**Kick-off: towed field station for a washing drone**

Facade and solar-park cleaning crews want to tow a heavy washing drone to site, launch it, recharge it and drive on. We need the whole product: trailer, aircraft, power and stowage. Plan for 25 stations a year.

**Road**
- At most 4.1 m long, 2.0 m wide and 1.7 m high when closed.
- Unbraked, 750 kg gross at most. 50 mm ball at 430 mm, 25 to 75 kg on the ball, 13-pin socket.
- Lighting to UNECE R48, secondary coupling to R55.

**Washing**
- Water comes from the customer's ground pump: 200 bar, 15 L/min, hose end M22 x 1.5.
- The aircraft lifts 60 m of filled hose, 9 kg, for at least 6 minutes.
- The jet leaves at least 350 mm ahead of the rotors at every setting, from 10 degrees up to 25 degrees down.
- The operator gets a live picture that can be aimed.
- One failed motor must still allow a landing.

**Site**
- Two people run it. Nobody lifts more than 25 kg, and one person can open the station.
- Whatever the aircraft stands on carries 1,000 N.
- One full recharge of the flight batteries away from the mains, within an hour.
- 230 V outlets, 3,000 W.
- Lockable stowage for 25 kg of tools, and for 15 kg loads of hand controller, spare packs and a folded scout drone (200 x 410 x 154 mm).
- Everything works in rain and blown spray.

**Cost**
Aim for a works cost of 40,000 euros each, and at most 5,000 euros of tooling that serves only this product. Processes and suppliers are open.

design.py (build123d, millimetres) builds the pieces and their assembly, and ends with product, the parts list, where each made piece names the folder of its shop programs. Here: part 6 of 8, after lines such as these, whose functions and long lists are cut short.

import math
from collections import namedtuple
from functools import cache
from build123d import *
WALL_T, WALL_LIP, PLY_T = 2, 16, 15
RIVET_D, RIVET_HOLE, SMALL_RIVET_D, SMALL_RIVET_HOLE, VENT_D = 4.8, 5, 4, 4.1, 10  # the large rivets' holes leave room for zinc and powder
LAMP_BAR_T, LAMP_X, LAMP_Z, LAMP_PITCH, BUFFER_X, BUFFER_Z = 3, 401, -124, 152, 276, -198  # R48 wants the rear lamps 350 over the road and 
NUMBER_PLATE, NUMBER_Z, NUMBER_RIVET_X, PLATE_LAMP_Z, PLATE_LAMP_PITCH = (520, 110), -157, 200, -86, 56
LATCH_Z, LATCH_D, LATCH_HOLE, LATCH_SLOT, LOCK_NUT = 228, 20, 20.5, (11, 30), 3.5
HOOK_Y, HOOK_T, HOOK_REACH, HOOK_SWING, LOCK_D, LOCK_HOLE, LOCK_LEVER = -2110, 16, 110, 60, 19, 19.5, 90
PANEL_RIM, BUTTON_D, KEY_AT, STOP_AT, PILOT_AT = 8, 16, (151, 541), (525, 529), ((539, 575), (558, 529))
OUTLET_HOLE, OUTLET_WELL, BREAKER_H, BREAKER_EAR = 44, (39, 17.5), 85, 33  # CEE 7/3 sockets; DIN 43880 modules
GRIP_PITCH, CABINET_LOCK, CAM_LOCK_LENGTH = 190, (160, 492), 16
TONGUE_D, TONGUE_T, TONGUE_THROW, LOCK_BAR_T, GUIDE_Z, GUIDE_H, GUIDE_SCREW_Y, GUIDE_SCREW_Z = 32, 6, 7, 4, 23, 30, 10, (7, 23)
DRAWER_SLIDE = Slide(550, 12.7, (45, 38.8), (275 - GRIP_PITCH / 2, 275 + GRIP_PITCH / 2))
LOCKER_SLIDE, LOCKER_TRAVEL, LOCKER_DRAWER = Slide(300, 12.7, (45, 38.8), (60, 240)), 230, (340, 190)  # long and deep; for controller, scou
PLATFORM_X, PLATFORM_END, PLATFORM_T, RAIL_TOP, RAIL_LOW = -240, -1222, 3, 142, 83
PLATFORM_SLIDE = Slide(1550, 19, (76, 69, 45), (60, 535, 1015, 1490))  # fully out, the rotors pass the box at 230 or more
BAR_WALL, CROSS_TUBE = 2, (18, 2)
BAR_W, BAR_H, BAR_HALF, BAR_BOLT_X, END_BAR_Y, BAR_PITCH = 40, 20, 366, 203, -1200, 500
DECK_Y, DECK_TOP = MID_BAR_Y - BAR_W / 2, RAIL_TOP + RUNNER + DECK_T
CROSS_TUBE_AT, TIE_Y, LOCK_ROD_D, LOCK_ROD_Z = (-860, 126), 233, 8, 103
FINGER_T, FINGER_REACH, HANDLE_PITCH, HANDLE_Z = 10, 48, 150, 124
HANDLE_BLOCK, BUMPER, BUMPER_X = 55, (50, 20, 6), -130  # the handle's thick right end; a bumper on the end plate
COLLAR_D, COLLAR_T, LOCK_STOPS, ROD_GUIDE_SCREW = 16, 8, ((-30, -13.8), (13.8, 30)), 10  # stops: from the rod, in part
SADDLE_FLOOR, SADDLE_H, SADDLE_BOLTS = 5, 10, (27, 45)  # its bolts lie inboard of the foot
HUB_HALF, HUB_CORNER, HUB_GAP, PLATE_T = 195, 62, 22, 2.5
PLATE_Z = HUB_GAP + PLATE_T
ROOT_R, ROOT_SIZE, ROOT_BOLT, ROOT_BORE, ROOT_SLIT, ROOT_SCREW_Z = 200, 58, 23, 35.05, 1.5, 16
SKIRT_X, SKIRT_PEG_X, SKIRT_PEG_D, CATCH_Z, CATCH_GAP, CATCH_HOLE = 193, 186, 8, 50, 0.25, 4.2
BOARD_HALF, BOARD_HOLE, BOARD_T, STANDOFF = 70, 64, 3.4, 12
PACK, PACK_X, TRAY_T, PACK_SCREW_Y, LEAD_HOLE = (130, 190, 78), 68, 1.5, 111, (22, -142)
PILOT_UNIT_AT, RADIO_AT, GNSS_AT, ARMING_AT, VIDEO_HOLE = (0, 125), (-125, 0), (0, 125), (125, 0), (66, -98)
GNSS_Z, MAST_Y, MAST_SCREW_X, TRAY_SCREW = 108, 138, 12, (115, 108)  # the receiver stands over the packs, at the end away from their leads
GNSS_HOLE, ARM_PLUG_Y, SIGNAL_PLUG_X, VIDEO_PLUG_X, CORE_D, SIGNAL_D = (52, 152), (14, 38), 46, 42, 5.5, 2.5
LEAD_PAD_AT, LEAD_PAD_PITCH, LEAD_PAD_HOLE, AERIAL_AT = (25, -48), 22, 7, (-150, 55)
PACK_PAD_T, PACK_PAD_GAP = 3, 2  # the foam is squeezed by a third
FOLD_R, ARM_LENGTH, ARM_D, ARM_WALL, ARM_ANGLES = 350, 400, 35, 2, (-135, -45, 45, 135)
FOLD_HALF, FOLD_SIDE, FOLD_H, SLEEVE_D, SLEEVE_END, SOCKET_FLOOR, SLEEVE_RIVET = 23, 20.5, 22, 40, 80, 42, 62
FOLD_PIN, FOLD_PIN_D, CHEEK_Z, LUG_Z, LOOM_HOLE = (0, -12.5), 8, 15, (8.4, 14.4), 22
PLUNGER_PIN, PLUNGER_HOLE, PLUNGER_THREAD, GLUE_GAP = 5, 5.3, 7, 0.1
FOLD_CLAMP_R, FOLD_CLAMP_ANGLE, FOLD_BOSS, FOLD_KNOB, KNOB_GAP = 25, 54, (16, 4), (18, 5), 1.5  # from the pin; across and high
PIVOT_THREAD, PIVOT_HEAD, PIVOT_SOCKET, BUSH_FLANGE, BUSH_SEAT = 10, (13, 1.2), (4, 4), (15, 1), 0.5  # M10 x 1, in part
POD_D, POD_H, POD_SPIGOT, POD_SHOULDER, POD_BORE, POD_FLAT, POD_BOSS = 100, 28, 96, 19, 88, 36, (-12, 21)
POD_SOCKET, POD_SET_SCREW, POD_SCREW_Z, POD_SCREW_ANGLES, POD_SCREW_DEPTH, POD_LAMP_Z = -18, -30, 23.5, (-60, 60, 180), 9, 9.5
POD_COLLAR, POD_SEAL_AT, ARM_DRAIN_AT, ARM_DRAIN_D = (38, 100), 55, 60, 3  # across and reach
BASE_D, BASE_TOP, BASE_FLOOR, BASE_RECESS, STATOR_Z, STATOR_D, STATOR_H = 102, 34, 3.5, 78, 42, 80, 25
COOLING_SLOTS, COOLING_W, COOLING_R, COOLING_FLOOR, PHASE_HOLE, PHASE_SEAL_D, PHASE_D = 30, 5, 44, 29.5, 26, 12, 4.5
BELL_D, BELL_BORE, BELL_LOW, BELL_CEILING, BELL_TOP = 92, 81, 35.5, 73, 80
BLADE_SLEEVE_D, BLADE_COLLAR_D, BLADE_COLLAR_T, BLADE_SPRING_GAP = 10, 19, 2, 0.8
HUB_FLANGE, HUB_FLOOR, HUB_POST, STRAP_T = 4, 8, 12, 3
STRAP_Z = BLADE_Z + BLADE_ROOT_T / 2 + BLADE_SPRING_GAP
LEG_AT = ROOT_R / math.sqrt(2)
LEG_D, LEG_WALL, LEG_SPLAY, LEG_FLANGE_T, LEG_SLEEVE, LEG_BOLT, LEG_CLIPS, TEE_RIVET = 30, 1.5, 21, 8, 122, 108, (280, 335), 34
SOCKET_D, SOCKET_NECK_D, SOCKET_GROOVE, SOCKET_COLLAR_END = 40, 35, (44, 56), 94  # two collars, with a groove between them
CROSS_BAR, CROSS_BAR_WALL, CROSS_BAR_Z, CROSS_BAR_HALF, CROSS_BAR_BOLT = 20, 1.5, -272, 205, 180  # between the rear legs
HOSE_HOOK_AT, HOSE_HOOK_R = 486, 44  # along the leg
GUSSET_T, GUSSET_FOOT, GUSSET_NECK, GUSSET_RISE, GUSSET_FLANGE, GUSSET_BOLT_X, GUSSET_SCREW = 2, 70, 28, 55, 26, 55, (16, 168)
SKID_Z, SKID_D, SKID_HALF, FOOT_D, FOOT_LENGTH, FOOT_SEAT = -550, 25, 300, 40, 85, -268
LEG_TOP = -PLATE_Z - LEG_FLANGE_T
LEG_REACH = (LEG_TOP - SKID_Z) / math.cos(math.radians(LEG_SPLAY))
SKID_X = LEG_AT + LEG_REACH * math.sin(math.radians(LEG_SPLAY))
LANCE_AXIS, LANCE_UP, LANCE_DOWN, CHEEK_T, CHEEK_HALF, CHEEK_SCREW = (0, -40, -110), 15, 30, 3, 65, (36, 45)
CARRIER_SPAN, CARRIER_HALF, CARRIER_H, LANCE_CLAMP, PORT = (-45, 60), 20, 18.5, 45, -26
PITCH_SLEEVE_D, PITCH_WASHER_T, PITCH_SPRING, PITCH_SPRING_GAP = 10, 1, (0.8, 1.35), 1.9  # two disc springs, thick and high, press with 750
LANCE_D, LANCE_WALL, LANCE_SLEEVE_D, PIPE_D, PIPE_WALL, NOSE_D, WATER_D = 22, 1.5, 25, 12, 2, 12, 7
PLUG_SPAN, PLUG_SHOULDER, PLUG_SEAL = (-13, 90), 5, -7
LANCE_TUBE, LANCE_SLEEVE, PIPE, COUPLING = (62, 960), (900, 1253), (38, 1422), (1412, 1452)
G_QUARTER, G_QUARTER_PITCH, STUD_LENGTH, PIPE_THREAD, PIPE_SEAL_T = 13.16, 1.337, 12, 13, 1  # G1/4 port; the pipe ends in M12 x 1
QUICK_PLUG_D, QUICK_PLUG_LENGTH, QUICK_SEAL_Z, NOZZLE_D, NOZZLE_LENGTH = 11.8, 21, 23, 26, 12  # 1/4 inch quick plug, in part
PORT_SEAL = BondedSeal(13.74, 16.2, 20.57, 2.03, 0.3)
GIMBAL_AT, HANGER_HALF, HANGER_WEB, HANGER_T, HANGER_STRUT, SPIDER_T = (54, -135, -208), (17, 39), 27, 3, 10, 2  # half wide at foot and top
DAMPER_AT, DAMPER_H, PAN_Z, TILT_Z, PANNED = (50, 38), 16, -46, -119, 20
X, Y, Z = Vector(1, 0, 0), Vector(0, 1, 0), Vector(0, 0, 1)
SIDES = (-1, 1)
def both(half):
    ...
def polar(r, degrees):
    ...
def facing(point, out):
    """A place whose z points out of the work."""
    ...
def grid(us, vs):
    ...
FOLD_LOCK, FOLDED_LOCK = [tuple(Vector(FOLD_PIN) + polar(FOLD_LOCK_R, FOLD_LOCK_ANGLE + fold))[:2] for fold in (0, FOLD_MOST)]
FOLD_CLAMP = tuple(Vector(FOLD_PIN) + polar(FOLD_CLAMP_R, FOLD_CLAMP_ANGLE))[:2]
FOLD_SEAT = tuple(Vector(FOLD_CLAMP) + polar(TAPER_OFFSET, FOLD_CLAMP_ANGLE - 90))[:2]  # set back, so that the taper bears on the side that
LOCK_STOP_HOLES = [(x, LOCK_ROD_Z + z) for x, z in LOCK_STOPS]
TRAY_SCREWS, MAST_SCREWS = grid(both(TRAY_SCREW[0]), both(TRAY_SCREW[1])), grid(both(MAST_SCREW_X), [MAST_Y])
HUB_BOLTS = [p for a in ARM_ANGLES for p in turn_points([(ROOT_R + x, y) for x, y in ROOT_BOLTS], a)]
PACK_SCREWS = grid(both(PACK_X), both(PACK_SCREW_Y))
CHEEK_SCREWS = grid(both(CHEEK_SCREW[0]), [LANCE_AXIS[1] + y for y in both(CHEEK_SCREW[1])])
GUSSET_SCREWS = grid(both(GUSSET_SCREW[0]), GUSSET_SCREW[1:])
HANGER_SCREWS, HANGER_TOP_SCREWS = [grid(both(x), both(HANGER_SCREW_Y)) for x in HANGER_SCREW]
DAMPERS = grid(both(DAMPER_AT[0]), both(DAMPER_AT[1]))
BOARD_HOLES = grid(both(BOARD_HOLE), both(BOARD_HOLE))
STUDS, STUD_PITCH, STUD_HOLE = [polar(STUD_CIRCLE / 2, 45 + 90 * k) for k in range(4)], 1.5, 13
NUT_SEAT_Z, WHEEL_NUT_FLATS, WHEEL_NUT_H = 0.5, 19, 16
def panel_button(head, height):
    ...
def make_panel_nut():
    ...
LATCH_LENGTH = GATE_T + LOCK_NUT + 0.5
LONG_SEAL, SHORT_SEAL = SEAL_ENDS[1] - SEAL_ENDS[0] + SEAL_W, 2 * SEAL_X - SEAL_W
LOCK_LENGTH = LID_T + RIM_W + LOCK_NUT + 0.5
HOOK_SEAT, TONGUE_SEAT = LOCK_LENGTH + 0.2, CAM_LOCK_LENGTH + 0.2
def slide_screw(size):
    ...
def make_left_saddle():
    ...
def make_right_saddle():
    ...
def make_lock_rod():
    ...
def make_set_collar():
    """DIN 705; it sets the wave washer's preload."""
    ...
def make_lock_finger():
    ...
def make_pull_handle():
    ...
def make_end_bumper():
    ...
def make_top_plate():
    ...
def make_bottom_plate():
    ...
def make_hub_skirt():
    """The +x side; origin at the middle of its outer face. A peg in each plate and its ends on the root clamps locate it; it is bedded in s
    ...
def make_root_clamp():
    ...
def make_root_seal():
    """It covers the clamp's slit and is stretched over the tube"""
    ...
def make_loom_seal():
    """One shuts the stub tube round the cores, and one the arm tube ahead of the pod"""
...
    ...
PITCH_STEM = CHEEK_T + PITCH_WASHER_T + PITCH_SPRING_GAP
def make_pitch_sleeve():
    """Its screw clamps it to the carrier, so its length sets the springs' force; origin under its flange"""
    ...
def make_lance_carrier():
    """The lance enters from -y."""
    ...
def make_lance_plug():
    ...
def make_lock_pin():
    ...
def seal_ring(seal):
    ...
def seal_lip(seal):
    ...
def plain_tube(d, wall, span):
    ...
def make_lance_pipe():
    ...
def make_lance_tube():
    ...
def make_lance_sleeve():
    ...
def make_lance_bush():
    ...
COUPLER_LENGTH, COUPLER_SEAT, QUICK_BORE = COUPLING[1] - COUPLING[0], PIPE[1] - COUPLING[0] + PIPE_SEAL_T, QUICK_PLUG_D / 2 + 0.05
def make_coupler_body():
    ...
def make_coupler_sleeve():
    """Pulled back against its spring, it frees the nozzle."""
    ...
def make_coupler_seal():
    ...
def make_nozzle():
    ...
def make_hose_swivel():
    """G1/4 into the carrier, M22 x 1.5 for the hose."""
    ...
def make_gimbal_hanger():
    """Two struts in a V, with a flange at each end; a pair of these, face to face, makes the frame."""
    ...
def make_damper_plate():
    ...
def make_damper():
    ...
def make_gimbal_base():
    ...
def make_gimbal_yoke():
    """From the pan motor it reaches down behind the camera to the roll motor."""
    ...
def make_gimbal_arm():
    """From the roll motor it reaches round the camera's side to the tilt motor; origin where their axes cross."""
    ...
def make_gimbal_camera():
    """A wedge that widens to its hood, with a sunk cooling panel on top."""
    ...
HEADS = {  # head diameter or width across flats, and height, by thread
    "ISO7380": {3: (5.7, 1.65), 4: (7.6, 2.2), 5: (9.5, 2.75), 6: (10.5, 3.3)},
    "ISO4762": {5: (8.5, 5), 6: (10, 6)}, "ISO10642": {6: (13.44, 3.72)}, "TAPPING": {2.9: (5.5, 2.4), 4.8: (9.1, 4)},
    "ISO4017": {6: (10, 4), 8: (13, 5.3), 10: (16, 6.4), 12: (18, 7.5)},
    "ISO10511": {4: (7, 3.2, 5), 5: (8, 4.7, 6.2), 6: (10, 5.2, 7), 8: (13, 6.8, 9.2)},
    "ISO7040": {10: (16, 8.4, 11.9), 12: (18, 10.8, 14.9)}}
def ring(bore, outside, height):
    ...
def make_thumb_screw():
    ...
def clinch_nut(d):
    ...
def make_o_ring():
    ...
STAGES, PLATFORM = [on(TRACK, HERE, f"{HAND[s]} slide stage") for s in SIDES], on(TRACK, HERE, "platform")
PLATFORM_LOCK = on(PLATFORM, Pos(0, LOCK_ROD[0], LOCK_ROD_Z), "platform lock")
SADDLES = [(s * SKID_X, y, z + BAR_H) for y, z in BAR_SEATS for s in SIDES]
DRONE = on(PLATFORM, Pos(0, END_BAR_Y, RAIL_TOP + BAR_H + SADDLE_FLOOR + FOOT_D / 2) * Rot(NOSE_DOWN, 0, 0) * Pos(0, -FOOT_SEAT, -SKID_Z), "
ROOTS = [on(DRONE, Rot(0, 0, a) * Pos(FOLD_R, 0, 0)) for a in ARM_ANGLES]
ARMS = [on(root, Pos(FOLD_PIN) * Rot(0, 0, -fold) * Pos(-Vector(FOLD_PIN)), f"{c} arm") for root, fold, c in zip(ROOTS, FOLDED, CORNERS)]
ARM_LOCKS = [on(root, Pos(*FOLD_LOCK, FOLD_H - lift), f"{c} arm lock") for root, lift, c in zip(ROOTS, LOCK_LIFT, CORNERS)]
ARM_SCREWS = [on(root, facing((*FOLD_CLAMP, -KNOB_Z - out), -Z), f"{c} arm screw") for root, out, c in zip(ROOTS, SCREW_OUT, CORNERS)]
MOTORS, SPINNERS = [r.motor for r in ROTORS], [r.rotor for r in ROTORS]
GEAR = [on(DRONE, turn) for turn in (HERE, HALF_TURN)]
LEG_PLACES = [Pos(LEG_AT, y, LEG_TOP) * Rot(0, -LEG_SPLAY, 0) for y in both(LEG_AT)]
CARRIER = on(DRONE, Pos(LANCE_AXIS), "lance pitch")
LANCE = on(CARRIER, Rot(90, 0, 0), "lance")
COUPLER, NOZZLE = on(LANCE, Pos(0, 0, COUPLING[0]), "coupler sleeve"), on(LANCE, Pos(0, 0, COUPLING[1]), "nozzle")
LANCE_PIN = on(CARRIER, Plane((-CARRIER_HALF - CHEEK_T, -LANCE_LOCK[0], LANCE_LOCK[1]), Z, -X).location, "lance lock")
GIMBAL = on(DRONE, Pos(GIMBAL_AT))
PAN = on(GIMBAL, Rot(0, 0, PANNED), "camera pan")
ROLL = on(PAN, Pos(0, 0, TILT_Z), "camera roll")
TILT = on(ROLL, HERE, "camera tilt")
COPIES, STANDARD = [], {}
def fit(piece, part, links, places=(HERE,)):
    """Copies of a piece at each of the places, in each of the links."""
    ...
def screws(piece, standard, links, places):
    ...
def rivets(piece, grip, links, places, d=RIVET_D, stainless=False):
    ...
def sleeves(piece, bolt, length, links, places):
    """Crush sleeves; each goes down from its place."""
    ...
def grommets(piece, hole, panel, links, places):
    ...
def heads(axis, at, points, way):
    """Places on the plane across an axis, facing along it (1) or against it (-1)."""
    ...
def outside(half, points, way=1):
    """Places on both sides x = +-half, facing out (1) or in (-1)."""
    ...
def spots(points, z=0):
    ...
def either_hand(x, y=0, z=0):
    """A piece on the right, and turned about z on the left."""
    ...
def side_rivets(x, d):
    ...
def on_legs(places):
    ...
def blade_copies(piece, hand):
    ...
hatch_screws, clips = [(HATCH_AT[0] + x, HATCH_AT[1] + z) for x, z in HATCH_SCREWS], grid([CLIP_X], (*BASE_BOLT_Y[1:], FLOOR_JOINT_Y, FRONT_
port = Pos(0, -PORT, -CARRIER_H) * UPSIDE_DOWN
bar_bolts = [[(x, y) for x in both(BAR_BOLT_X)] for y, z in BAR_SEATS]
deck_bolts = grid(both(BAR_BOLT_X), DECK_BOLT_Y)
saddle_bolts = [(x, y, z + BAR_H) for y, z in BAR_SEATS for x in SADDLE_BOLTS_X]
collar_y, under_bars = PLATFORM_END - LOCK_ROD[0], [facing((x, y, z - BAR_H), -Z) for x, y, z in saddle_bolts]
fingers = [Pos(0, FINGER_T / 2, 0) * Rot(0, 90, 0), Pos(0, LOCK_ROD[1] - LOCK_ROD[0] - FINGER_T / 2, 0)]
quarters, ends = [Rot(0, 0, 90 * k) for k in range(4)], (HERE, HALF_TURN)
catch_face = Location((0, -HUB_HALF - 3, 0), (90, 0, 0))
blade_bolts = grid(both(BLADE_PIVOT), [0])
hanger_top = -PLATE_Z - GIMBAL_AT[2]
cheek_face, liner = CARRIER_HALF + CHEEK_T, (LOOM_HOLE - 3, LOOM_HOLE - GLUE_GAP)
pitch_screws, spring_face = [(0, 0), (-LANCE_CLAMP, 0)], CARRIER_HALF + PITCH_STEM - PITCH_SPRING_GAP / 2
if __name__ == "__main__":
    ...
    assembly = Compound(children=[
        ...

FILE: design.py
        *sleeves("Saddle sleeve", 6, BAR_H - BAR_WALL, PLATFORM, under_bars),  # Saddle sleeve
        *screws("End bar bolt", "ISO7380 M6x35", PLATFORM, spots(bar_bolts[0], RAIL_TOP + BAR_H)),  # End bar bolt
        *screws("Bar bolt", "ISO7380 M6x70", PLATFORM, spots(bar_bolts[1], DECK_TOP + BAR_H)),  # Bar bolt
        *screws("Deck bolt", "ISO7380 M6x50", PLATFORM, spots(deck_bolts, DECK_TOP)),  # Deck bolt
        *screws("Deck nut", "ISO10511 M6", PLATFORM, heads("Z", RAIL_TOP - PLATFORM_T, sum(bar_bolts, deck_bolts), -1)),  # Deck nut
        *fit("Left saddle", make_left_saddle(), PLATFORM, [Pos(p) for p in SADDLES[::2]]),  # Left saddle
        *fit("Right saddle", make_right_saddle(), PLATFORM, [Pos(p) for p in SADDLES[1::2]]),  # Right saddle
        *screws("Saddle bolt", "ISO7380 M6x40", PLATFORM, [Pos(x, y, z + SADDLE_H) for x, y, z in saddle_bolts]),  # Saddle bolt
        *screws("Saddle nut", "ISO10511 M6", PLATFORM, under_bars),  # Saddle nut
        *fit("Pull handle", make_pull_handle(), PLATFORM, [Pos(0, PLATFORM_END - PLATFORM_T, HANDLE_Z)]),  # Pull handle
        *screws("Handle screw", "ISO7380 M6x16", PLATFORM, heads("Y", PLATFORM_END, grid(both(HANDLE_PITCH / 2), [HANDLE_Z]), 1)),  # Handle screw
        *fit("End bumper", make_end_bumper(), PLATFORM, [Pos(BUMPER_X, PLATFORM_END - PLATFORM_T, HANDLE_Z)]),  # End bumper
        *fit("Lock rod", make_lock_rod(), PLATFORM_LOCK),  # Lock rod
        *fit("Lock finger", make_lock_finger(), PLATFORM_LOCK, fingers),  # Lock finger
        *screws("Finger screw", "ISO4026 M4x16", PLATFORM_LOCK, [place * Pos(0, 0, 16.3 - LOCK_ROD_D / 2) for place in fingers]),  # Finger screw
        *fit("Lock wave washer", ring(8.4, 16, 0.5), PLATFORM_LOCK, [facing((0, FINGER_T, 0), Y)]),  # Lock wave washer
        *fit("Set collar", make_set_collar(), PLATFORM_LOCK, [Pos(0, collar_y, 0)]),  # Set collar
        *screws("Collar screw", "ISO4026 M4x4", PLATFORM_LOCK, [facing((0, collar_y + COLLAR_T / 2, -COLLAR_D / 2), -Z)]),  # Collar screw
        *screws("Lock stop", "ISO4762 M5x12", PLATFORM, heads("Y", PLATFORM_END - PLATFORM_T, LOCK_STOP_HOLES, -1)),  # Lock stop

        *screws("Lock stop nut", "ISO10511 M5", PLATFORM, heads("Y", PLATFORM_END, LOCK_STOP_HOLES, 1)),  # Lock stop nut
        *fit("Bottom plate", make_bottom_plate(), DRONE, [Pos(0, 0, -PLATE_Z)]),  # Bottom plate
        *fit("Top plate", make_top_plate(), DRONE, [Pos(0, 0, HUB_GAP)]),  # Top plate
        *grommets("Battery lead grommet", 30, PLATE_T, DRONE, spots(grid(both(LEAD_HOLE[0]), LEAD_HOLE[1:]), PLATE_Z)),  # Battery lead grommet
        *grommets("Receiver grommet", 12, PLATE_T, DRONE, spots([GNSS_HOLE], PLATE_Z)),  # Receiver grommet
        *grommets("Camera grommet", 16, PLATE_T, DRONE, spots([VIDEO_HOLE], -HUB_GAP)),  # Camera grommet
        *fit("Hub skirt", make_hub_skirt(), DRONE, [turn * Pos(SKIRT_X, 0, 0) for turn in quarters]),  # Hub skirt
        *fit("Skirt insert", plain_tube(6, 0.5, (-8, 0)), DRONE, [turn * facing((0, -HUB_HALF, 0), -Y) for turn in ends]),  # Skirt insert
        *fit("Root clamp", make_root_clamp(), ROOTS, [Pos(ROOT_R - FOLD_R, 0, 0)]),  # Root clamp
        *screws("Root screw", "ISO4762 M5x30", ROOTS, [Pos(ROOT_R - FOLD_R, ROOT_BOLT, ROOT_SCREW_Z)]),  # Root screw
        *screws("Root set screw", "ISO4026 M5x12", ROOTS, [facing((ROOT_R - FOLD_R, ARM_WALL - ARM_D / 2 - 12, 0), -Y)]),  # Root set screw
        *fit("Root seal", make_root_seal(), ROOTS, [Pos(ROOT_R + ROOT_SIZE / 2 - FOLD_R, 0, 0)]),  # Root seal
        *fit("Loom seal", make_loom_seal(), ROOTS, [Pos(STUB[0], 0, 0)]),  # Loom seal
        *screws("Hub bolt", "ISO4762 M5x60", DRONE, spots(HUB_BOLTS, PLATE_Z)),  # Hub bolt
        *fit("Board standoff", ring(3, 4.2, STANDOFF), DRONE, spots(BOARD_HOLES, -PLATE_Z)),  # Board standoff
        *fit("Power board", make_power_board(), DRONE, [Pos(0, 0, STANDOFF - PLATE_Z)]),  # Power board
        *screws("Board screw", "ISO7380 M3x8", DRONE, spots(BOARD_HOLES, STANDOFF - PLATE_Z + BOARD_T)),  # Board screw
        *fit("Flight controller", cased((94, 44, 24), 3), DRONE, spots([PILOT_UNIT_AT], -HUB_GAP)),  # Flight controller
        *fit("Radio", cased((46, 70, 16), 2), DRONE, spots([RADIO_AT], -HUB_GAP)),  # Radio
        *fit("Aerial", make_aerial(), DRONE, heads("Z", -PLATE_Z, [AERIAL_AT], -1)),  # Aerial
        *screws("Aerial nut", "ISO10511 M6", DRONE, spots([AERIAL_AT], -HUB_GAP)),  # Aerial nut
        *fit("Receiver mast", make_receiver_mast(), DRONE, [Pos(0, MAST_Y, PLATE_Z)]),  # Receiver mast
        *screws("Mast screw", "TAPPING 4.8x13", DRONE, heads("Z", HUB_GAP, MAST_SCREWS, -1)),  # Mast screw
        *fit("Satellite receiver", cased((56, 56, 18), 8), DRONE, spots([GNSS_AT], GNSS_Z)),  # Satellite receiver
        *fit("Arming switch", panel_button(18, 6), DRONE, heads("Z", -PLATE_Z, [ARMING_AT], -1)),  # Arming switch
        *fit("Panel nut", make_panel_nut(), DRONE, spots([ARMING_AT], -HUB_GAP)),  # Panel nut
        *fit("Clinch nut", clinch_nut(4), DRONE, heads("Z", HUB_GAP, TRAY_SCREWS, -1)),  # Clinch nut
        *fit("Pack nut", clinch_nut(5), DRONE, heads("Z", HUB_GAP, PACK_SCREWS, -1)),  # Pack nut
        *fit("Battery tray", make_battery_tray(), DRONE, [Pos(0, 0, PLATE_Z)]),  # Battery tray
        *screws("Tray screw", "ISO7380 M4x8", DRONE, spots(TRAY_SCREWS, PLATE_Z + TRAY_T)),  # Tray screw
        *fit("Battery divider", make_battery_divider(), DRONE, [Pos(0, 0, PLATE_Z + TRAY_T)]),  # Battery divider
        *fit("Flight battery", cased(PACK, 4), DRONE, spots(grid(both(PACK_X), [0]), PLATE_Z + TRAY_T)),  # Flight battery
        *fit("Battery clamp", make_battery_clamp(), DRONE, spots(grid(both(PACK_X), [0]), PLATE_Z + TRAY_T)),  # Battery clamp
        *fit("Battery pad", make_battery_pad(), DRONE, spots(grid(both(PACK_X), [0]), PLATE_Z + TRAY_T + PACK[2] + PACK_PAD_GAP)),  # Battery pad
        *fit("Battery screw", make_thumb_screw(), DRONE, spots(PACK_SCREWS, PLATE_Z + 2 * TRAY_T)),  # Battery screw
        *fit("Canopy gasket", make_canopy_gasket(), DRONE, [Pos(0, 0, PLATE_Z)]),  # Canopy gasket
        *fit("Canopy", make_canopy(), DRONE),  # Canopy
        *fit("Canopy catch", make_canopy_catch(), DRONE, [turn * Pos(0, -HUB_HALF, 0) for turn in ends]),  # Canopy catch
        *rivets("Catch rivet", 6.5, DRONE, [turn * catch_face * Pos(x, z, 0) for turn in ends for x, z in CATCH_RIVETS], SMALL_RIVET_D),  # Catch rivet
        *fit("Thumb screw", make_thumb_screw(), DRONE, [turn * catch_face for turn in ends]),  # Thumb screw
        *fit("Stub tube", make_stub_tube(), ROOTS),  # Stub tube
        *fit("Fold fork", make_fold_fork(), ROOTS),  # Fold fork
        *fit("Fold pin", make_fold_pin(), ROOTS, [place for s in SIDES for place in heads("Z", s * FOLD_H, [FOLD_PIN], s)]),  # Fold pin
        *fit("Plunger", make_plunger_body(), ROOTS, spots([FOLD_LOCK], FOLD_H)),  # Plunger
        *fit("Plunger pin", make_plunger_pin(), ARM_LOCKS),  # Plunger pin
        *fit("Fold tongue", make_fold_tongue(), ARMS),  # Fold tongue
        *fit("Fold bush", make_fold_bush(), ARMS, [place for s in SIDES for place in heads("Z", s * (LUG_Z[1] - BUSH_SEAT), [FOLD_PIN], s)]),  # Fold bush
        *fit("Fold seat", make_fold_seat(), ARMS, heads("Z", -LUG_Z[1], [FOLD_SEAT], -1)),  # Fold seat
        *fit("Fold screw", make_fold_screw(), ARM_SCREWS),  # Fold screw
        *fit("Fold guard", make_fold_guard(), ROOTS),  # Fold guard
        *fit("Loom liner", ring(*liner, SOCKET_FLOOR - FOLD_HALF), ARMS, heads("X", FOLD_HALF, [(0, 0)], 1)),  # Loom liner
        *fit("Arm tube", make_arm_tube(), ARMS),  # Arm tube
        *fit("Loom seal", make_loom_seal(), ARMS, [Pos(ARM_LENGTH - POD_SEAL_AT, 0, 0)]),  # Loom seal
        *fit("Pod collar", make_pod_collar(), ARMS, [Pos(ARM_LENGTH, 0, 0)]),  # Pod collar
        *rivets("Arm rivet", 4.6, ROOTS, side_rivets(-SLEEVE_RIVET, SLEEVE_D), SMALL_RIVET_D),  # Arm rivet
        *rivets("Arm rivet", 4.6, ARMS, side_rivets(SLEEVE_RIVET, SLEEVE_D), SMALL_RIVET_D),  # Arm rivet
        *fit("Pod", make_pod(), ARMS, [Pos(ARM_LENGTH, 0, 0)]),  # Pod
        *screws("Pod set screw", "ISO4026 M5x8", ARMS, [Pos(ARM_LENGTH + POD_SET_SCREW, 0, ARM_D / 2 - ARM_WALL + 8)]),  # Pod set screw
        *fit("Pod lamp", make_pod_lamp(), ARMS, [Pos(ARM_LENGTH, 0, z) for z in both(POD_LAMP_Z)]),  # Pod lamp
        *fit("Speed controller", cased((32, 44, 13), 2), ARMS, [Plane((ARM_LENGTH + 5, s * POD_FLAT, 0), X, -s * Y).location for s in SIDES]),  # Speed controller
        *fit("Motor base", make_motor_base(), MOTORS),  # Motor base
        *fit("Phase seal", make_phase_seal(), MOTORS, [Pos(PHASE_HOLE, 0, 0)]),  # Phase seal
        *screws("Motor screw", "ISO7380 M3x8", MOTORS, [facing((*polar(BASE_D / 2, a), POD_SCREW_Z), (*polar(1, a), 0)) for a in POD_SCREW_ANGLES]),  # Motor screw
        *fit("Motor stator", make_motor_stator(), MOTORS),  # Motor stator
        *screws("Motor foot screw", "ISO7380 M4x10", MOTORS, heads("Z", BASE_SEAT, MOTOR_SCREWS, -1)),  # Motor foot screw
        *fit("Motor bell", make_motor_bell(), SPINNERS),  # Motor bell
        *fit("Rotor hub", make_rotor_hub(), SPINNERS, [Pos(0, 0, BELL_TOP)]),  # Rotor hub
        *screws("Rotor hub screw", "ISO7380 M5x12", SPINNERS, spots(HUB_SCREWS, BELL_TOP + HUB_FLANGE)),  # Rotor hub screw
        *fit("Blade sleeve", make_blade_sleeve(), SPINNERS, spots(blade_bolts, BELL_TOP + HUB_FLOOR)),  # Blade sleeve
        *fit("Blade spring", disc_spring(0.5, 1.15), SPINNERS, spots(blade_bolts, STRAP_Z - BLADE_SPRING_GAP - 0.15)),  # Blade spring
        *blade_copies("Anticlockwise blade", 1),  # Anticlockwise blade
        *blade_copies("Clockwise blade", -1),  # Clockwise blade
        *fit("Rotor strap", make_rotor_strap(), SPINNERS, [Pos(0, 0, STRAP_Z)]),  # Rotor strap
        *screws("Blade bolt", "ISO7380 M6x25", SPINNERS, spots(blade_bolts, STRAP_Z + STRAP_T)),  # Blade bolt
        *fit("Leg flange", make_leg_flange(), GEAR, [Pos(LEG_AT, y, LEG_TOP) * Rot(0, 0, 45) for y in both(LEG_AT)]),  # Leg flange
        *fit("Leg sleeve", make_leg_sleeve(), GEAR, LEG_PLACES),  # Leg sleeve
        *fit("Leg", make_leg(), GEAR, LEG_PLACES),  # Leg
        *screws("Leg bolt", "ISO7380 M5x45", GEAR, on_legs(heads("Y", -SOCKET_NECK_D / 2, [(0, -LEG_BOLT)], -1))),  # Leg bolt
        *screws("Leg nut", "ISO10511 M5", GEAR, on_legs(heads("Y", SOCKET_NECK_D / 2, [(0, -LEG_BOLT)], 1))),  # Leg nut
        *[c for side, clips in zip(GEAR, (LEG_CLIPS, LEG_CLIPS[::-1])) for c in fit("Leg clip", make_leg_clip(), side, [leg * Pos(0, 0, -z) for leg, z in zip(LEG_PLACES, clips)])],  # Leg clip
        *[c for side, s in zip(GEAR, (1, -1)) for c in fit("Bar collar", make_bar_collar(), side, [Pos(COLLAR_X, s * LEG_AT, CROSS_BAR_Z)])],  # Bar collar
        *fit("Hose hook", make_hose_hook(), GEAR[1], [LEG_PLACES[1] * Pos(0, 0, -HOSE_HOOK_AT)]),  # Hose hook
        *fit("Cross bar", make_cross_bar(), DRONE, [Pos(0, LEG_AT, CROSS_BAR_Z)]),  # Cross bar
        *fit("Bar gusset", make_bar_gusset(), DRONE, [Pos(0, LEG_AT + CROSS_BAR / 2, CROSS_BAR_Z)]),  # Bar gusset
        *screws("Cross bar bolt", "ISO7380 M4x35", DRONE, heads("Y", LEG_AT - CROSS_BAR / 2 - 3, grid(both(CROSS_BAR_BOLT), [CROSS_BAR_Z]), -1)),  # Cross bar bolt
        *screws("Gusset bolt", "ISO7380 M4x30", DRONE, heads("Y", LEG_AT - CROSS_BAR / 2, grid(both(GUSSET_BOLT_X), [CROSS_BAR_Z]), -1)),  # Gusset bolt
        *screws("Cross bar nut", "ISO10511 M4", DRONE, [p for x, t in ((CROSS_BAR_BOLT, 3), (GUSSET_BOLT_X, GUSSET_T)) for p in heads("Y", LEG_AT + CROSS_BAR / 2 + t, grid(both(x), [CROSS_BAR_Z]), 1)]),  # Cross bar nut
        *screws("Gusset screw", "ISO7380 M4x12", DRONE, spots(GUSSET_SCREWS, -HUB_GAP)),  # Gusset screw
        *screws("Gusset nut", "ISO10511 M4", DRONE, heads("Z", -PLATE_Z - GUSSET_T, GUSSET_SCREWS, -1)),  # Gusset nut
        *fit("Skid tee", make_skid_tee(), GEAR, on_legs([Plane((0, 0, -LEG_REACH), Z, Y).location])),  # Skid tee
        *rivets("Leg rivet", 4.6, GEAR, on_legs([Pos(0, 0, TEE_RIVET - LEG_REACH) * p for p in side_rivets(0, FITTING_D)]), SMALL_RIVET_D),  # Leg rivet
        *fit("Skid", make_skid(), GEAR, [Pos(SKID_X, 0, SKID_Z)]),  # Skid
        *fit("Skid foot", make_skid_foot(), GEAR, [Plane((SKID_X, s * SKID_HALF, SKID_Z), X, s * Y).location for s in SIDES]),  # Skid foot
        *fit("Lance cheek", make_lance_cheek(), DRONE, either_hand(CARRIER_HALF, *LANCE_AXIS[1:])),  # Lance cheek
        *screws("Cheek screw", "ISO7380 M5x12", DRONE, heads("Z", -PLATE_Z - CHEEK_T, CHEEK_SCREWS, -1)),  # Cheek screw
        *screws("Cheek nut", "ISO10511 M5", DRONE, spots(CHEEK_SCREWS, -HUB_GAP)),  # Cheek nut
        *fit("Lance carrier", make_lance_carrier(), CARRIER),  # Lance carrier
        *fit("Pitch washer", ring(PITCH_SLEEVE_D + 0.2, 20, PITCH_WASHER_T), CARRIER, outside(cheek_face, pitch_screws)),  # Pitch washer
        *fit("Pitch spring", disc_spring(*PITCH_SPRING), CARRIER, outside(spring_face - PITCH_SPRING[1], pitch_screws) + outside(spring_face + PITCH_SPRING[1], pitch_screws, -1)),  # Pitch spring
        *fit("Pitch sleeve", make_pitch_sleeve(), CARRIER, outside(CARRIER_HALF + PITCH_STEM, pitch_screws)),  # Pitch sleeve
        *screws("Pitch screw", "ISO7380 M6x16", CARRIER, outside(CARRIER_HALF + PITCH_STEM + 2, pitch_screws)),  # Pitch screw
        *fit("Port seal", seal_ring(PORT_SEAL), CARRIER, [port]),  # Port seal
        *fit("Port seal lip", seal_lip(PORT_SEAL), CARRIER, [port]),  # Port seal lip
        *fit("Hose swivel", make_hose_swivel(), CARRIER, [port * Pos(0, 0, PORT_SEAL.t)]),  # Hose swivel
        *fit("Lance pin", make_lock_pin(), LANCE_PIN),  # Lance pin
        *fit("Lance plug", make_lance_plug(), LANCE),  # Lance plug
        *fit("Lance O-ring", make_o_ring(), LANCE, [Pos(0, 0, PLUG_SEAL)]),  # Lance O-ring
        *fit("Lance pipe", make_lance_pipe(), LANCE, [Pos(0, 0, PIPE[0])]),  # Lance pipe
        *fit("Lance tube", make_lance_tube(), LANCE, [Pos(0, 0, LANCE_TUBE[0])]),  # Lance tube
        *fit("Lance sleeve", make_lance_sleeve(), LANCE, [Pos(0, 0, LANCE_SLEEVE[0])]),  # Lance sleeve
        *fit("Lance bush", make_lance_bush(), LANCE, [Pos(0, 0, LANCE_SLEEVE[1])]),  # Lance bush
        *fit("Coupler body", make_coupler_body(), LANCE, [Pos(0, 0, COUPLING[0])]),  # Coupler body
        *fit("Coupler sleeve", make_coupler_sleeve(), COUPLER),  # Coupler sleeve
        *fit("Coupler seal", make_coupler_seal(), LANCE, [Pos(0, 0, COUPLING[0] + QUICK_SEAL_Z)]),  # Coupler seal
        *fit("Pipe seal", ring(8, 11.5, PIPE_SEAL_T), LANCE, [Pos(0, 0, PIPE[1])]),  # Pipe seal
        *fit("Nozzle", make_nozzle(), NOZZLE),  # Nozzle
        *fit("Gimbal hanger", make_gimbal_hanger(), GIMBAL, ends),  # Gimbal hanger
        *fit("Damper plate", make_damper_plate(), GIMBAL),  # Damper plate
        *screws("Hanger screw", "ISO7380 M4x12", GIMBAL, heads("Z", -SPIDER_T, HANGER_SCREWS, -1) + spots(HANGER_TOP_SCREWS, hanger_top + PLATE_T)),  # Hanger screw
        *screws("Hanger nut", "ISO10511 M4", GIMBAL, spots(HANGER_SCREWS, HANGER_T) + heads("Z", hanger_top - HANGER_T, HANGER_TOP_SCREWS, -1)),  # Hanger nut
        *fit("Damper", make_damper(), GIMBAL, spots(DAMPERS, -SPIDER_T)),  # Damper
        *screws("Damper screw", "ISO7380 M3x6", GIMBAL, spots(DAMPERS)),  # Damper screw
        *fit("Gimbal base", make_gimbal_base(), GIMBAL),  # Gimbal base
        *fit("Gimbal yoke", make_gimbal_yoke(), PAN),  # Gimbal yoke
        *fit("Gimbal arm", make_gimbal_arm(), ROLL),  # Gimbal arm
        *fit("Gimbal camera", make_gimbal_camera(), TILT),  # Gimbal camera
    ])

    # ---- Pieces
    def made(material, finish, *pieces):
        return {p: {"folder": p.lower().replace(" ", "_"), "material": material, "finish": finish} for p in pieces}

    def bought(name, material, finish, grams, **more):
        return {"bought": name, "material": material, "finish": finish, "grams": grams, **more}

    def thread(d, pitch, start, end, male=False):
        return {"male": male, "d": d, "pitch": pitch, "from": list(start), "to": list(end)}

    def tapped_y(d, pitch, points, depth):
        return [thread(d, pitch, (x, 0, z), (x, -depth, z)) for x, z in points]

    def slide_threads(size, span):
        return [thread(slide_screw(size), 0.8 if slide_screw(size) == 5 else 0.7, (span[0], y, 0), (span[1], y, 0)) for y in size.holes]

    def full_nut(d, pitch, grams):
        return bought(f"full-height nylon-insert lock nut ISO 7040 M{d}, class 10", "bolt steel 23MnB4", "zinc steel", grams, threads=[thread(d, pitch, (0, 0, 0), (0, 0, HEADS["ISO7040"][d][2]))])

    def button(name, finish, grams):
        return bought(name, "PA6", finish, grams, threads=[thread(BUTTON_D, 1, (0, 0, 0), (0, 0, -14), True)])

    STEEL, SHEET, ALLOY, PROFILE, STAINLESS = "mild steel S235", "aluminium 5052-H32", "aluminium 6061-T6", "aluminium 6063-T6", "stainless steel 304"
    PALE, DARK, TEAL, BLACK = "#b4bec4 anodised aluminium", "#1c2029 paint", "#1f4558 paint", "#17191e anodised aluminium"
    AXLE_UNIT, WHEEL_UNIT = "rubber-sprung trailer axle 750 kg, unbraked, hubs 4 x 100 with sealed bearings", "trailer wheel 135/80 R13 74N, 4 x 100, 60 degree nut seats"
    PROP_UNIT, JOCKEY_UNIT = "folding corner prop 450 with spring lock, 250 kg", "jockey wheel 48 with flange clamp, wheel 200 x 50, 150 kg"
    STRUT_UNIT = "gas spring with eyes 10/22, stroke 250, length 940, 600 N, with a 200 N friction piston, end damping and, on one of the pair, a sprung safety locking tube for 3000 N"
    LID_SEAL = "self-adhesive soft EPDM foam strip 14 x 11, semi-closed cells, 4 kPa at 30 %"  # about 0.06 N a millimetre when shut
    HINGE_UNIT, LATCH_UNIT = "stainless butt hinge 70 x 68 x 3, pin 6", "quarter-turn latch with T-head and detents, housing M20x1"
    GATE_HINGE_UNIT, MIDDLE_HINGE_UNIT = [f"stainless torque hinge 70 x 68 x 3, {torque} N m" for torque in (5, 3)]
    LOCK_UNIT, PLUNGER_UNIT = "cam lock with lever handle 90, detents and 60 degree stops, housing M19x1", "mini index plunger M10x1, hardened pin 5, travel 5"
    KEY_LOCK_UNIT, PORT_SEAL_UNIT = "cam lock with key, quarter turn, housing M19x1", "bonded seal G 1/4, 13.74 x 20.57 x 2.03, nitrile, 400 bar"
    COUPLER_UNIT = "brass quick coupler 1/4 inch with ball lock, sprung sliding sleeve and O-ring, M12 x 1 female, 280 bar"
    SLIDE_UNIT, DRAWER_UNIT = "heavy ball-bearing slide 76 x 19 x 1550, full extension with end stops, 200 kg", "ball-bearing drawer slide 45 x 550, travel 400, with end stops and hold-in, 40 kg"
    MOTOR_UNIT = "brushless outrunner motor 92 x 46, stator 8025, 24N28P, 110 KV, 48 V 3500 W, coated windings, sealed bearings"
    LOCKER_UNIT = "ball-bearing drawer slide 45 x 300, travel 230, with end stops and hold-in, 40 kg"
    GIMBAL_UNIT, CONTROLLER_UNIT = "gimbal zoom camera with pan, roll and tilt motors, encoders and Ethernet video, 12 V 8 W, IP54", "hand controller with 7 inch screen and motor stop"
    pieces = {
        **made(STEEL, "zinc steel", "Side rail", "Cross member", "Rear post", "Post", "Post cap", "Top rail", "Sill", "Drawbar", "Drawbar brace", "Axle plate", "Prop pad",
               "Strut plate", "Wall rail", "Safety eye", "Lamp bar", "Left slide base", "Right slide base", "Keeper"),
        **made(STEEL, TEAL, "Left platform rail", "Right platform rail", "End plate", "Tie plate", "Cross tube"),
        **made(STEEL, "black paint", "Lock finger", "Lock tongue", "Lock bar", "Locker bar"),
        **made(ALLOY, "#d8382c paint", "Lid hook"),
        **made("steel DC01", "#14171c paint", "Cabinet side", "Cabinet back", "Drawer", "Drawer front", "Deep drawer", "Deep front"),
        **made("steel DC01", "#232c38 paint", "Cabinet top"),
        **made(SHEET, "#14171c paint", "Locker side", "Locker back", "Locker drawer", "Locker front"),
        **made(SHEET, "#232c38 paint", "Locker top"),
        **made("plywood", "#4e2c30 paint", "Rear floor", "Front floor"),
        **made(SHEET, PALE, "Left wall", "Right wall", "Front wall", "Bay cover", "Vent hood", "Vent baffle", "Wall doubler", "Lid side", "Lid front", "Lid rear", "Lid skin", "Corner cap",
               "Gate board", "Gate back", "Leaf board", "Leaf back", "Left gate cap", "Right gate cap", "Left leaf cap", "Right leaf cap", "Roof liner", "Hinge backer", "Bay side"),
        **made(SHEET, DARK, "Bulkhead", "Shelf", "Hatch", "Hatch frame"),
        **made(SHEET, TEAL, "Deck"),
        **made(SHEET, BLACK, "Battery tray", "Battery clamp", "Lance cheek", "Bar gusset", "Gimbal hanger", "Damper plate"),
        **made(PROFILE, PALE, "Long trim", "Short trim"),
        **made(PROFILE, "aluminium", "Long rim", "Front rim", "Rear rim"),
        **made(PROFILE, BLACK, "Cross bar"),
        **made(PROFILE, "#16242e paint", "Runner", "Skid bar"),
        **made(ALLOY, "aluminium", "Strut lug"),
        **made(ALLOY, BLACK, "Bottom plate", "Top plate", "Root clamp", "Stub tube", "Fold fork", "Fold tongue", "Arm tube", "Pod", "Motor base", "Rotor hub", "Rotor strap",
               "Leg flange", "Leg sleeve", "Leg", "Skid", "Lance carrier", "Lance tube", "Lance sleeve"),
        **made(STAINLESS, "stainless steel", "Lock rod", "Blade sleeve", "Pitch sleeve", "Lance plug", "Lance pipe"),
        **made("stainless steel 420", "stainless steel", "Strut bush", "Keeper bush", "Fold seat"),
        **made("stainless steel 420", "blackened steel", "Fold pin", "Fold screw"),
        **made("PA12", "black plastic", "Left saddle", "Right saddle", "Bar collar", "Hose hook", "Fold guard", "Hub skirt", "Canopy catch", "Leg clip", "Skid tee", "Lance bush", "Bar guide", "Rod guide", "Lance clip", "Lance cup", "Receiver mast", "Pod collar"),
        **made("PA12", "#c4cace plastic", "Corner cover"),
        **made("foam", "black rubber", "Blade holder", "Canopy gasket", "Cover gasket"),
        **made("ABS", "#d80f0c paint", "Canopy"),
        **made("rubber EPDM", "black rubber", "Lid flap", "Root seal"),
        **made("FR4", "green plastic", "Power board"),
        **STANDARD,
        "Axle": bought(AXLE_UNIT, STEEL, "zinc steel", 19000),
        "Wheel hub": bought(AXLE_UNIT, "cast steel", "zinc steel", 2300, threads=[thread(12, STUD_PITCH, (x, y, 0), (x, y, 24), True) for x, y in STUDS]),
        "Wheel nut": bought("wheel nut M12x1.5 with 60 degree cone seat, 19 across flats, class 10", "bolt steel 23MnB4", "zinc steel", 20, threads=[thread(12, STUD_PITCH, (0, 0, 0), (0, 0, WHEEL_NUT_H))]),
        "Coupling nut": full_nut(12, 1.75, 17), "Axle nut": full_nut(10, 1.5, 11), "Jockey nut": full_nut(10, 1.5, 11),

        "Wheel rim": bought(WHEEL_UNIT, STEEL, "silver paint", 5500),
        "Tyre": bought(WHEEL_UNIT, "rubber NR", "black rubber", 4900),
        "Mudguard": bought("trailer mudguard for 13 inch wheels, 175 wide", "PP", "#22262e plastic", 1000),
        "Prop bracket": bought(PROP_UNIT, STEEL, "zinc steel", 450),
        "Prop leg": bought(PROP_UNIT, STEEL, "zinc steel", 1200),
        "Tow coupling": bought("unbraked trailer coupling for 50 mm ball and 60 square tube, 750 kg", STEEL, "zinc steel", 1500),
        "Jockey leg": bought(JOCKEY_UNIT, STEEL, "zinc steel", 4200),
        "Jockey wheel": bought(JOCKEY_UNIT, "rubber NR", "black rubber", 1100),
        "Trailer plug": bought("13-pin trailer plug 12 V, ISO 11446, in its holder", "PA6", "black plastic", 160),
        **dict.fromkeys(("Cable clip", "Bay clip"), bought("nylon clip for two 6 mm cables", "PA6", "black plastic", 2)),
        "Hatch bar": bought("self-adhesive half-round moulding 14 x 7, cut to length", "PVC", "#1c2029 plastic", 21),
        "End bumper": bought("self-adhesive rubber bumper 50 x 20 x 6", "rubber EPDM", "#30343a rubber", 7),
        "Rear lamp": bought("LED rear combination lamp 12 V 4 W", "PC", "red plastic", 280, threads=tapped_y(5, 0.8, grid(both(LAMP_PITCH / 2), [0]), 10)),
        "Gate buffer": bought("rubber buffer 30 x 55 with M6 stud", "rubber NR", "black rubber", 50, threads=[thread(6, 1, (0, 0, 0), (0, 0, -12), True)]),
        "Plate lamp": bought("LED number plate lamp 12 V 1 W", "PC", "black plastic", 35, threads=tapped_y(5, 0.8, grid(both(PLATE_LAMP_PITCH / 2), [0]), 10)),
        "Plate holder": bought("number plate holder 520 x 110", "PP", "black plastic", 120),
        "Triangle": bought("self-adhesive red trailer reflector, triangle 150", "acrylic", "red plastic", 60),
        "Side marker": bought("self-adhesive amber reflector 50 x 16", "acrylic", "orange plastic", 4),
        "Leaf magnet": bought("ferrite pot magnet 32 x 10 with through hole, 50 N", STEEL, "zinc steel", 42),
        "Leaf strike": bought("steel strike disc 32 x 2 for a pot magnet", STEEL, "zinc steel", 12),
        "Long seal": bought(f"{LID_SEAL}, cut to {LONG_SEAL:.0f}", "foam", "black rubber", 38),
        "Short seal": bought(f"{LID_SEAL}, cut to {SHORT_SEAL:.0f}", "foam", "black rubber", 21),
        "Gate seal": bought("self-adhesive EPDM sponge strip 12 x 6, cut to length", "foam", "black rubber", 14),
        "Post seal": bought("self-adhesive EPDM sponge strip 8 x 4, cut to length", "foam", "black rubber", 3),
        "Roof core": bought("extruded polystyrene board 20 thick, 35 kg/m3, cut to size", "PS", "white plastic", 2400),
        "Well plug": bought("blanking grommet 16 for 1.5 sheet", "rubber EPDM", "black rubber", 1.6, flexible=True),
        "Earth washer": bought("serrated lock washer DIN 6798 A 6.4", STAINLESS, "stainless steel", 0.3),
        "Locker earth washer": bought("serrated lock washer DIN 6798 A 4.3", STAINLESS, "stainless steel", 0.1),
        "Lug spacer": bought("aluminium spacer 6.4 x 16 x 16", ALLOY, "aluminium", 7),
        "Cover spacer": bought("nylon spacer 5.3 x 10 x 2", "PA6", "white plastic", 0.1),
        "Charger spacer": bought("nylon spacer 6.4 x 12 x 3", "PA6", "white plastic", 0.3),
        "Lashing ring": bought("lashing eye 56 on a plate", STAINLESS, "stainless steel", 50),
        "Meter": bought("battery monitor with display, 12 to 60 V 0.5 W", "ABS V0", "#aab4c4 plastic", 60),
        "Outlet": bought("flanged socket outlet with flap, 230 V 16 A, IP54", "PA6 V0", "black plastic", 50),
        "Breakers": bought("three DIN rail modules on a bracket: 30 mA residual current breaker and 16 A fuse, 230 V", "PC V0", "#d4dce8 plastic", 380,
                           threads=[thread(3, 0.5, (x, WALL_T, 0), (x, 12, 0)) for x in both(BREAKER_EAR)]),
        "Inlet breaker": bought("two-pole 30 mA residual current breaker with 16 A fuse, 230 V, in a flush housing IP65", "PC V0", "grey plastic", 320),
        "Battery switch": bought("battery isolator switch 60 V 200 A, lockable, IP66", "PA6 V0", "red plastic", 220),
        "Main isolator": bought("main isolator switch 230 V 32 A, four-pole with auxiliary contact, lockable", "PC V0", "#e8261a plastic", 260),
        "Mains inlet": bought("CEE appliance inlet 230 V 16 A, IP44", "PA6 V0", "blue plastic", 110),
        "Key switch": button("key switch 16 mm, 60 V 2 A", "chrome", 30),
        "Stop button": button("emergency stop button 16 mm, 60 V 2 A", "red plastic", 25),
        "Pilot lamp": button("LED pilot lamp 16 mm, 48 V 0.2 W", "grey plastic", 10),
        "Cabinet lock": bought(KEY_LOCK_UNIT, "zinc", "#1c3fa0 paint", 28, threads=[thread(LOCK_D, 1, (0, 0, -2), (0, 0, -CAM_LOCK_LENGTH), True)]),
        "Lock barrel": bought(KEY_LOCK_UNIT, "zinc", "chrome", 12, threads=[thread(4, 0.7, (0, 0, 0.2 - TONGUE_SEAT - TONGUE_T), (0, 0, 5 - TONGUE_SEAT))]),
        "Arming switch": button("arming push switch 16 mm, 5 V 1 A, IP67", "black plastic", 15),
        "Panel nut": bought("panel nut M16x1", "brass C360", "nickel", 4, threads=[thread(BUTTON_D, 1, (0, 0, 0), (0, 0, 4))]),
        "Storage battery": bought("LiFePO4 battery 51.2 V 50 Ah 80 A with BMS protection, thermistor and fuse, IP65", "steel DC01", "dark grey paint", 24000),
        "Inverter": bought("inverter-charger 48 V to 230 V 3000 W, IP54", SHEET, "blue paint", 9000),
        "Charger": bought("twin 12S battery charger 230 V 2400 W with display and charging leads, IP65", SHEET, "dark grey paint", 4500),
        "Controller": bought(CONTROLLER_UNIT, "ABS", "black plastic", 1400),
        "Controller screen": bought(CONTROLLER_UNIT, "glass", "#22386a plastic", 70),
        "Controller stop": bought(CONTROLLER_UNIT, "ABS", "red plastic", 8),
        **{name: bought("small camera drone with folding arms and mast on detent hinges, ready to fly", "ABS", "#17151c plastic", grams, prop=True)
           for name, grams in (("Scout drone", 900), ("Scout arm", 85), ("Scout blade", 5), ("Scout mast", 20))},
        "Lid knob": bought("mushroom knob 26 x 30, M6", STAINLESS, "stainless steel", 45, threads=[thread(6, 1, (0, 0, 0), (0, 0, 12))]),
        "Reflector": bought("self-adhesive white reflector 50 x 16", "acrylic", "white plastic", 4),
        "Lid lock": bought(LOCK_UNIT, "zinc", "chrome", 45, threads=[thread(LOCK_D, 1, (0, 0, -2), (0, 0, -LOCK_LENGTH), True)]),
        "Lock nut": bought("thin nut M19x1", "brass C360", "nickel", 4, threads=[thread(LOCK_D, 1, (0, 0, 0), (0, 0, LOCK_NUT))]),
        "Lock spindle": bought(LOCK_UNIT, "zinc", "chrome", 80, threads=[thread(4, 0.7, (0, 0, 0.2 - HOOK_SEAT - HOOK_T), (0, 0, 11 - HOOK_SEAT - HOOK_T))]),
        "Hook washer": bought("large washer M4, ISO 7093", STAINLESS, "stainless steel", 1),
        "Lid hinge": bought(HINGE_UNIT, STAINLESS, "stainless steel", 75),
        "Lid hinge leaf": bought(HINGE_UNIT, STAINLESS, "stainless steel", 60),
        "Gate hinge": bought(GATE_HINGE_UNIT, STAINLESS, "stainless steel", 75),
        "Gate hinge leaf": bought(GATE_HINGE_UNIT, STAINLESS, "stainless steel", 60),
        "Middle hinge": bought(MIDDLE_HINGE_UNIT, STAINLESS, "stainless steel", 75),
        "Middle hinge leaf": bought(MIDDLE_HINGE_UNIT, STAINLESS, "stainless steel", 60),
        "Gate core": bought("extruded polystyrene board, 35 kg/m3, cut to 1388 x 368 x 17", "PS", "white plastic", 300),
        "Leaf core": bought("extruded polystyrene board, 35 kg/m3, cut to 1388 x 300 x 17", "PS", "white plastic", 245),
        "Latch spacer": bought("nylon spacer 20.5 x 26 x 17", "PA6", "white plastic", 4),
        "Strut rod": bought(STRUT_UNIT, "steel C45", "chrome", 340),
        "Strut tube": bought(STRUT_UNIT, STEEL, "black paint", 430),
        "Strut lock": bought(STRUT_UNIT, STEEL, "black paint", 290),
        "Gate latch": bought(LATCH_UNIT, "zinc", "black paint", 35, threads=[thread(LATCH_D, 1, (0, 0, -2), (0, 0, -LATCH_LENGTH), True)]),
        "Latch nut": bought("thin nut M20x1", "brass C360", "nickel", 5, threads=[thread(LATCH_D, 1, (0, 0, 0), (0, 0, LOCK_NUT))]),
        "Latch spindle": bought(LATCH_UNIT, STAINLESS, "stainless steel", 22),
        "Drawer slide": bought(DRAWER_UNIT, "steel DC01", "zinc steel", 330, threads=slide_threads(DRAWER_SLIDE, (0, 4))),
        "Drawer slide rail": bought(DRAWER_UNIT, "steel DC01", "zinc steel", 260, threads=slide_threads(DRAWER_SLIDE, (DRAWER_SLIDE.deep, DRAWER_SLIDE.deep - 5))),
        "Locker slide": bought(LOCKER_UNIT, "steel DC01", "zinc steel", 180, threads=slide_threads(LOCKER_SLIDE, (0, 4))),
        "Locker slide rail": bought(LOCKER_UNIT, "steel DC01", "zinc steel", 140, threads=slide_threads(LOCKER_SLIDE, (LOCKER_SLIDE.deep, LOCKER_SLIDE.deep - 5))),
        "Grip": bought("drawer grip 190", "PA6", "#1c3fa0 plastic", 60, threads=tapped_y(4, 0.7, grid(both(GRIP_PITCH / 2), [0]), 11)),
        "Outer slide": bought(SLIDE_UNIT, "structural steel S355", "zinc steel", 3700, threads=slide_threads(PLATFORM_SLIDE, (0, 4))),
        "Middle slide": bought(SLIDE_UNIT, "structural steel S355", "zinc steel", 4100),
        "Inner slide": bought(SLIDE_UNIT, "structural steel S355", "zinc steel", 2900, threads=slide_threads(PLATFORM_SLIDE, (PLATFORM_SLIDE.deep, PLATFORM_SLIDE.deep - 5))),
        "Lashing strap": bought("hook-and-loop lashing strap 25 x 600 with buckle, 1000 N", "PA6", "black plastic", 30),
        "Set collar": bought("set collar DIN 705 A 8, 16 x 8", STAINLESS, "stainless steel", 9, threads=[thread(4, 0.7, (0, COLLAR_T / 2, -COLLAR_D / 2), (0, COLLAR_T / 2, -LOCK_ROD_D / 2))]),
        "Pull handle": bought("bridge handle 150 with thumb rest, M6", "PA6-GF30", "#30343c plastic", 130, threads=tapped_y(6, 1, grid(both(HANDLE_PITCH / 2), [0]), 14)),
        **dict.fromkeys(("Mudguard washer", "Strut washer", "Keeper washer"), {"bought": "ISO7089 M6"}),
        "Pitch washer": bought("bronze friction washer 10.2 x 20 x 1", "phosphor bronze", "bronze", 2),
        "Pitch spring": bought("stainless disc spring DIN 2093 B 20, 20 x 10.2 x 0.8, 750 N at a height of 0.95", STAINLESS, "stainless steel", 1.5, flexible=True),
        "Blade spring": bought("stainless disc spring 20 x 10.2 x 0.5, 220 N at a height of 0.8", STAINLESS, "stainless steel", 0.9, flexible=True),
        "Lock wave washer": {"bought": "DIN137 M8"},
        "Board standoff": {"bought": "STANDOFF M3x12"}, "Skirt insert": {"bought": "INSERT M5x8"},
        "Unit nut": {"bought": "CLINCH M3"}, "Clinch nut": {"bought": "CLINCH M4"}, "Hatch nut": {"bought": "CLINCH M4"}, "Cover nut": {"bought": "CLINCH M5"}, "Pack nut": {"bought": "CLINCH M5"},
        "Lance O-ring": {"bought": "ORING 9x1.5", "material": "rubber EPDM"},
        "Flight controller": bought("flight controller with damped inertial unit and barometer, two 12 V inputs 3 W, pack voltage and CAN inputs, 5 V outlet, coated", "ABS", "orange plastic", 75),
        "Radio": bought("radio and video link with Ethernet input, 12 V 8 W", ALLOY, BLACK, 90),
        "Aerial": bought("stub aerial 2.4 GHz with M6 stud and lead", "ABS", "black plastic", 14, threads=[thread(6, 1, (0, 0, 0), (0, 0, -11), True)]),
        "Satellite receiver": bought("RTK satellite receiver with compass, 5 V 1 W", "ABS", "white plastic", 50),
        "Flight battery": bought("lithium polymer battery 12S 44.4 V 16 Ah 25C in a hard case, with BMS protection, charge gauge on CAN, fuse, thermistor and QS8 anti-spark socket", "ABS", "dark grey plastic", 4300),
        "Battery divider": bought("self-adhesive rubber strip 150 x 20 x 5", "rubber EPDM", "black rubber", 17),
        "Battery pad": bought("self-adhesive foam pad 150 x 30 x 3", "foam", "black rubber", 2),
        "Thumb screw": bought("knurled thumb screw M5 x 10", STAINLESS, "stainless steel", 7, threads=[thread(5, 0.8, (0, 0, 0), (0, 0, -10), True)]),
        "Battery screw": bought("captive knurled thumb screw M5 x 10", STAINLESS, "stainless steel", 7, threads=[thread(5, 0.8, (0, 0, 0), (0, 0, -10), True)]),
        "Loom seal": bought("multi-hole sealing insert 31 x 10 for four 5.5 and two 2.5 leads", "silicone", "black rubber", 7),
        "Phase seal": bought("multi-hole sealing insert 12 x 6 for three 4.5 leads", "silicone", "black rubber", 0.5),
        "Loom liner": bought("nylon sleeve 19 x 22 x 19", "PA6", "black plastic", 2),
        "Fold bush": bought("flanged composite bush 8 x 10, flange 15 x 1", "phosphor bronze", "bronze", 2),
        "Plunger": bought(PLUNGER_UNIT, STAINLESS, "stainless steel", 6, threads=[thread(10, 1, (0, 0, 0), (0, 0, -PLUNGER_THREAD), True)]),
        "Plunger pin": bought(PLUNGER_UNIT, "stainless steel 420", "black plastic", 5),
        "Pod lamp": bought("LED position lamp strip, 5 V 0.5 W", "PC", "#c8ccd4 plastic", 3),
        "Speed controller": bought("potted brushless speed controller 12S 48 V 80 A with 5 V outlet", ALLOY, BLACK, 60),
        "Motor stator": bought(MOTOR_UNIT, "electrical steel M270-35A", "copper", 560, threads=[thread(4, 0.7, (*p, BASE_TOP), (*p, STATOR_Z - 0.5)) for p in MOTOR_SCREWS]),
        "Motor bell": bought(MOTOR_UNIT, ALLOY, BLACK, 320, threads=[thread(5, 0.8, (*p, BELL_TOP), (*p, BELL_CEILING)) for p in HUB_SCREWS]),
        "Anticlockwise blade": bought("folding propeller blade 29.5 x 10 inch, CCW", "PA6-GF30", "#4a5566 plastic", 62),
        "Clockwise blade": bought("folding propeller blade 29.5 x 10 inch, CW", "PA6-GF30", "#4a5566 plastic", 62),
        "Skid foot": bought("ribbed rubber skid cap for 25 tube", "rubber EPDM", "#30343a rubber", 55),
        "Hose swivel": bought("high-pressure swivel G1/4 to M22 x 1.5, 250 bar", STAINLESS, "stainless steel", 95, threads=[thread(G_QUARTER, G_QUARTER_PITCH, (0, 0, 0), (0, 0, -STUD_LENGTH), True)]),
        "Port seal": bought(PORT_SEAL_UNIT, "zinc steel", "zinc steel", 2), "Port seal lip": bought(PORT_SEAL_UNIT, "rubber", "black", 0.15),
        "Coupler body": bought(COUPLER_UNIT, "brass C360", "brass", 42, threads=[thread(PIPE_D, 1, (0, 0, 0), (0, 0, COUPLER_SEAT))]),
        "Coupler sleeve": bought(COUPLER_UNIT, "brass C360", "brass", 19), "Coupler seal": bought(COUPLER_UNIT, "rubber EPDM", "black rubber", 0.1),
        "Pipe seal": bought("soft copper sealing ring DIN 7603 8 x 11.5 x 1", "copper", "copper", 0.5),
        "Lance pin": bought("stainless ball lock pin 6, grip 50, with T handle, 16 kN in double shear", STAINLESS, "stainless steel", 20),
        "Nozzle": bought("fan nozzle 1.3 mm, 40 degrees, on a 1/4 inch quick plug, 280 bar", STAINLESS, "white plastic", 20),
        "Damper": bought("rubber damper 15 x 16, M3 stud and M3 socket", "silicone", "black rubber", 4,
                         threads=[thread(3, 0.5, (0, 0, 0), (0, 0, -6)), thread(3, 0.5, (0, 0, -DAMPER_H), (0, 0, -DAMPER_H - 4), True)]),
        "Gimbal base": bought(GIMBAL_UNIT, ALLOY, BLACK, 140, threads=[thread(3, 0.5, (x, y, -SPIDER_T - DAMPER_H), (x, y, -SPIDER_T - DAMPER_H - 5)) for x, y in DAMPERS]),
        "Gimbal yoke": bought(GIMBAL_UNIT, ALLOY, BLACK, 110),
        "Gimbal arm": bought(GIMBAL_UNIT, ALLOY, "#3a424e paint", 90),
        "Gimbal camera": bought(GIMBAL_UNIT, ALLOY, "#3a424e paint", 320),
    }
    for name in ("End bar bolt", "Bar bolt", "Deck bolt"):
        pieces[name] |= {"material": STAINLESS, "finish": "stainless steel"}
    pieces["Fold pin"]["threads"] = [thread(PIVOT_THREAD, 1, (0, 0, PIN_RELIEF[1][0]), (0, 0, PIN_SHOULDER), True)]
    pieces["Fold fork"]["threads"] = [thread(PIVOT_THREAD, 1, (*at, s * FOLD_H), (*at, s * CHEEK_Z)) for at, s in ((FOLD_PIN, -1), (FOLD_PIN, 1), (FOLD_LOCK, 1))]
    pieces["Fold fork"]["threads"].append(thread(PIVOT_THREAD, 1, (*FOLD_CLAMP, -FOLD_H - FOLD_BOSS[1]), (*FOLD_CLAMP, -CHEEK_Z)))
    pieces["Fold screw"]["threads"] = [thread(PIVOT_THREAD, 1, (0, 0, PIN_RELIEF[1][0]), (0, 0, SCREW_THREAD_END), True)]
    pieces["Lance pipe"]["threads"] = [thread(PIPE_D, 1, (0, 0, PIPE[1] - PIPE[0] - PIPE_THREAD), (0, 0, PIPE[1] - PIPE[0]), True)]

    def copies(piece, *links):
        return [c for c in COPIES if c.piece == piece and (not links or any(c.link is link for link in links))]
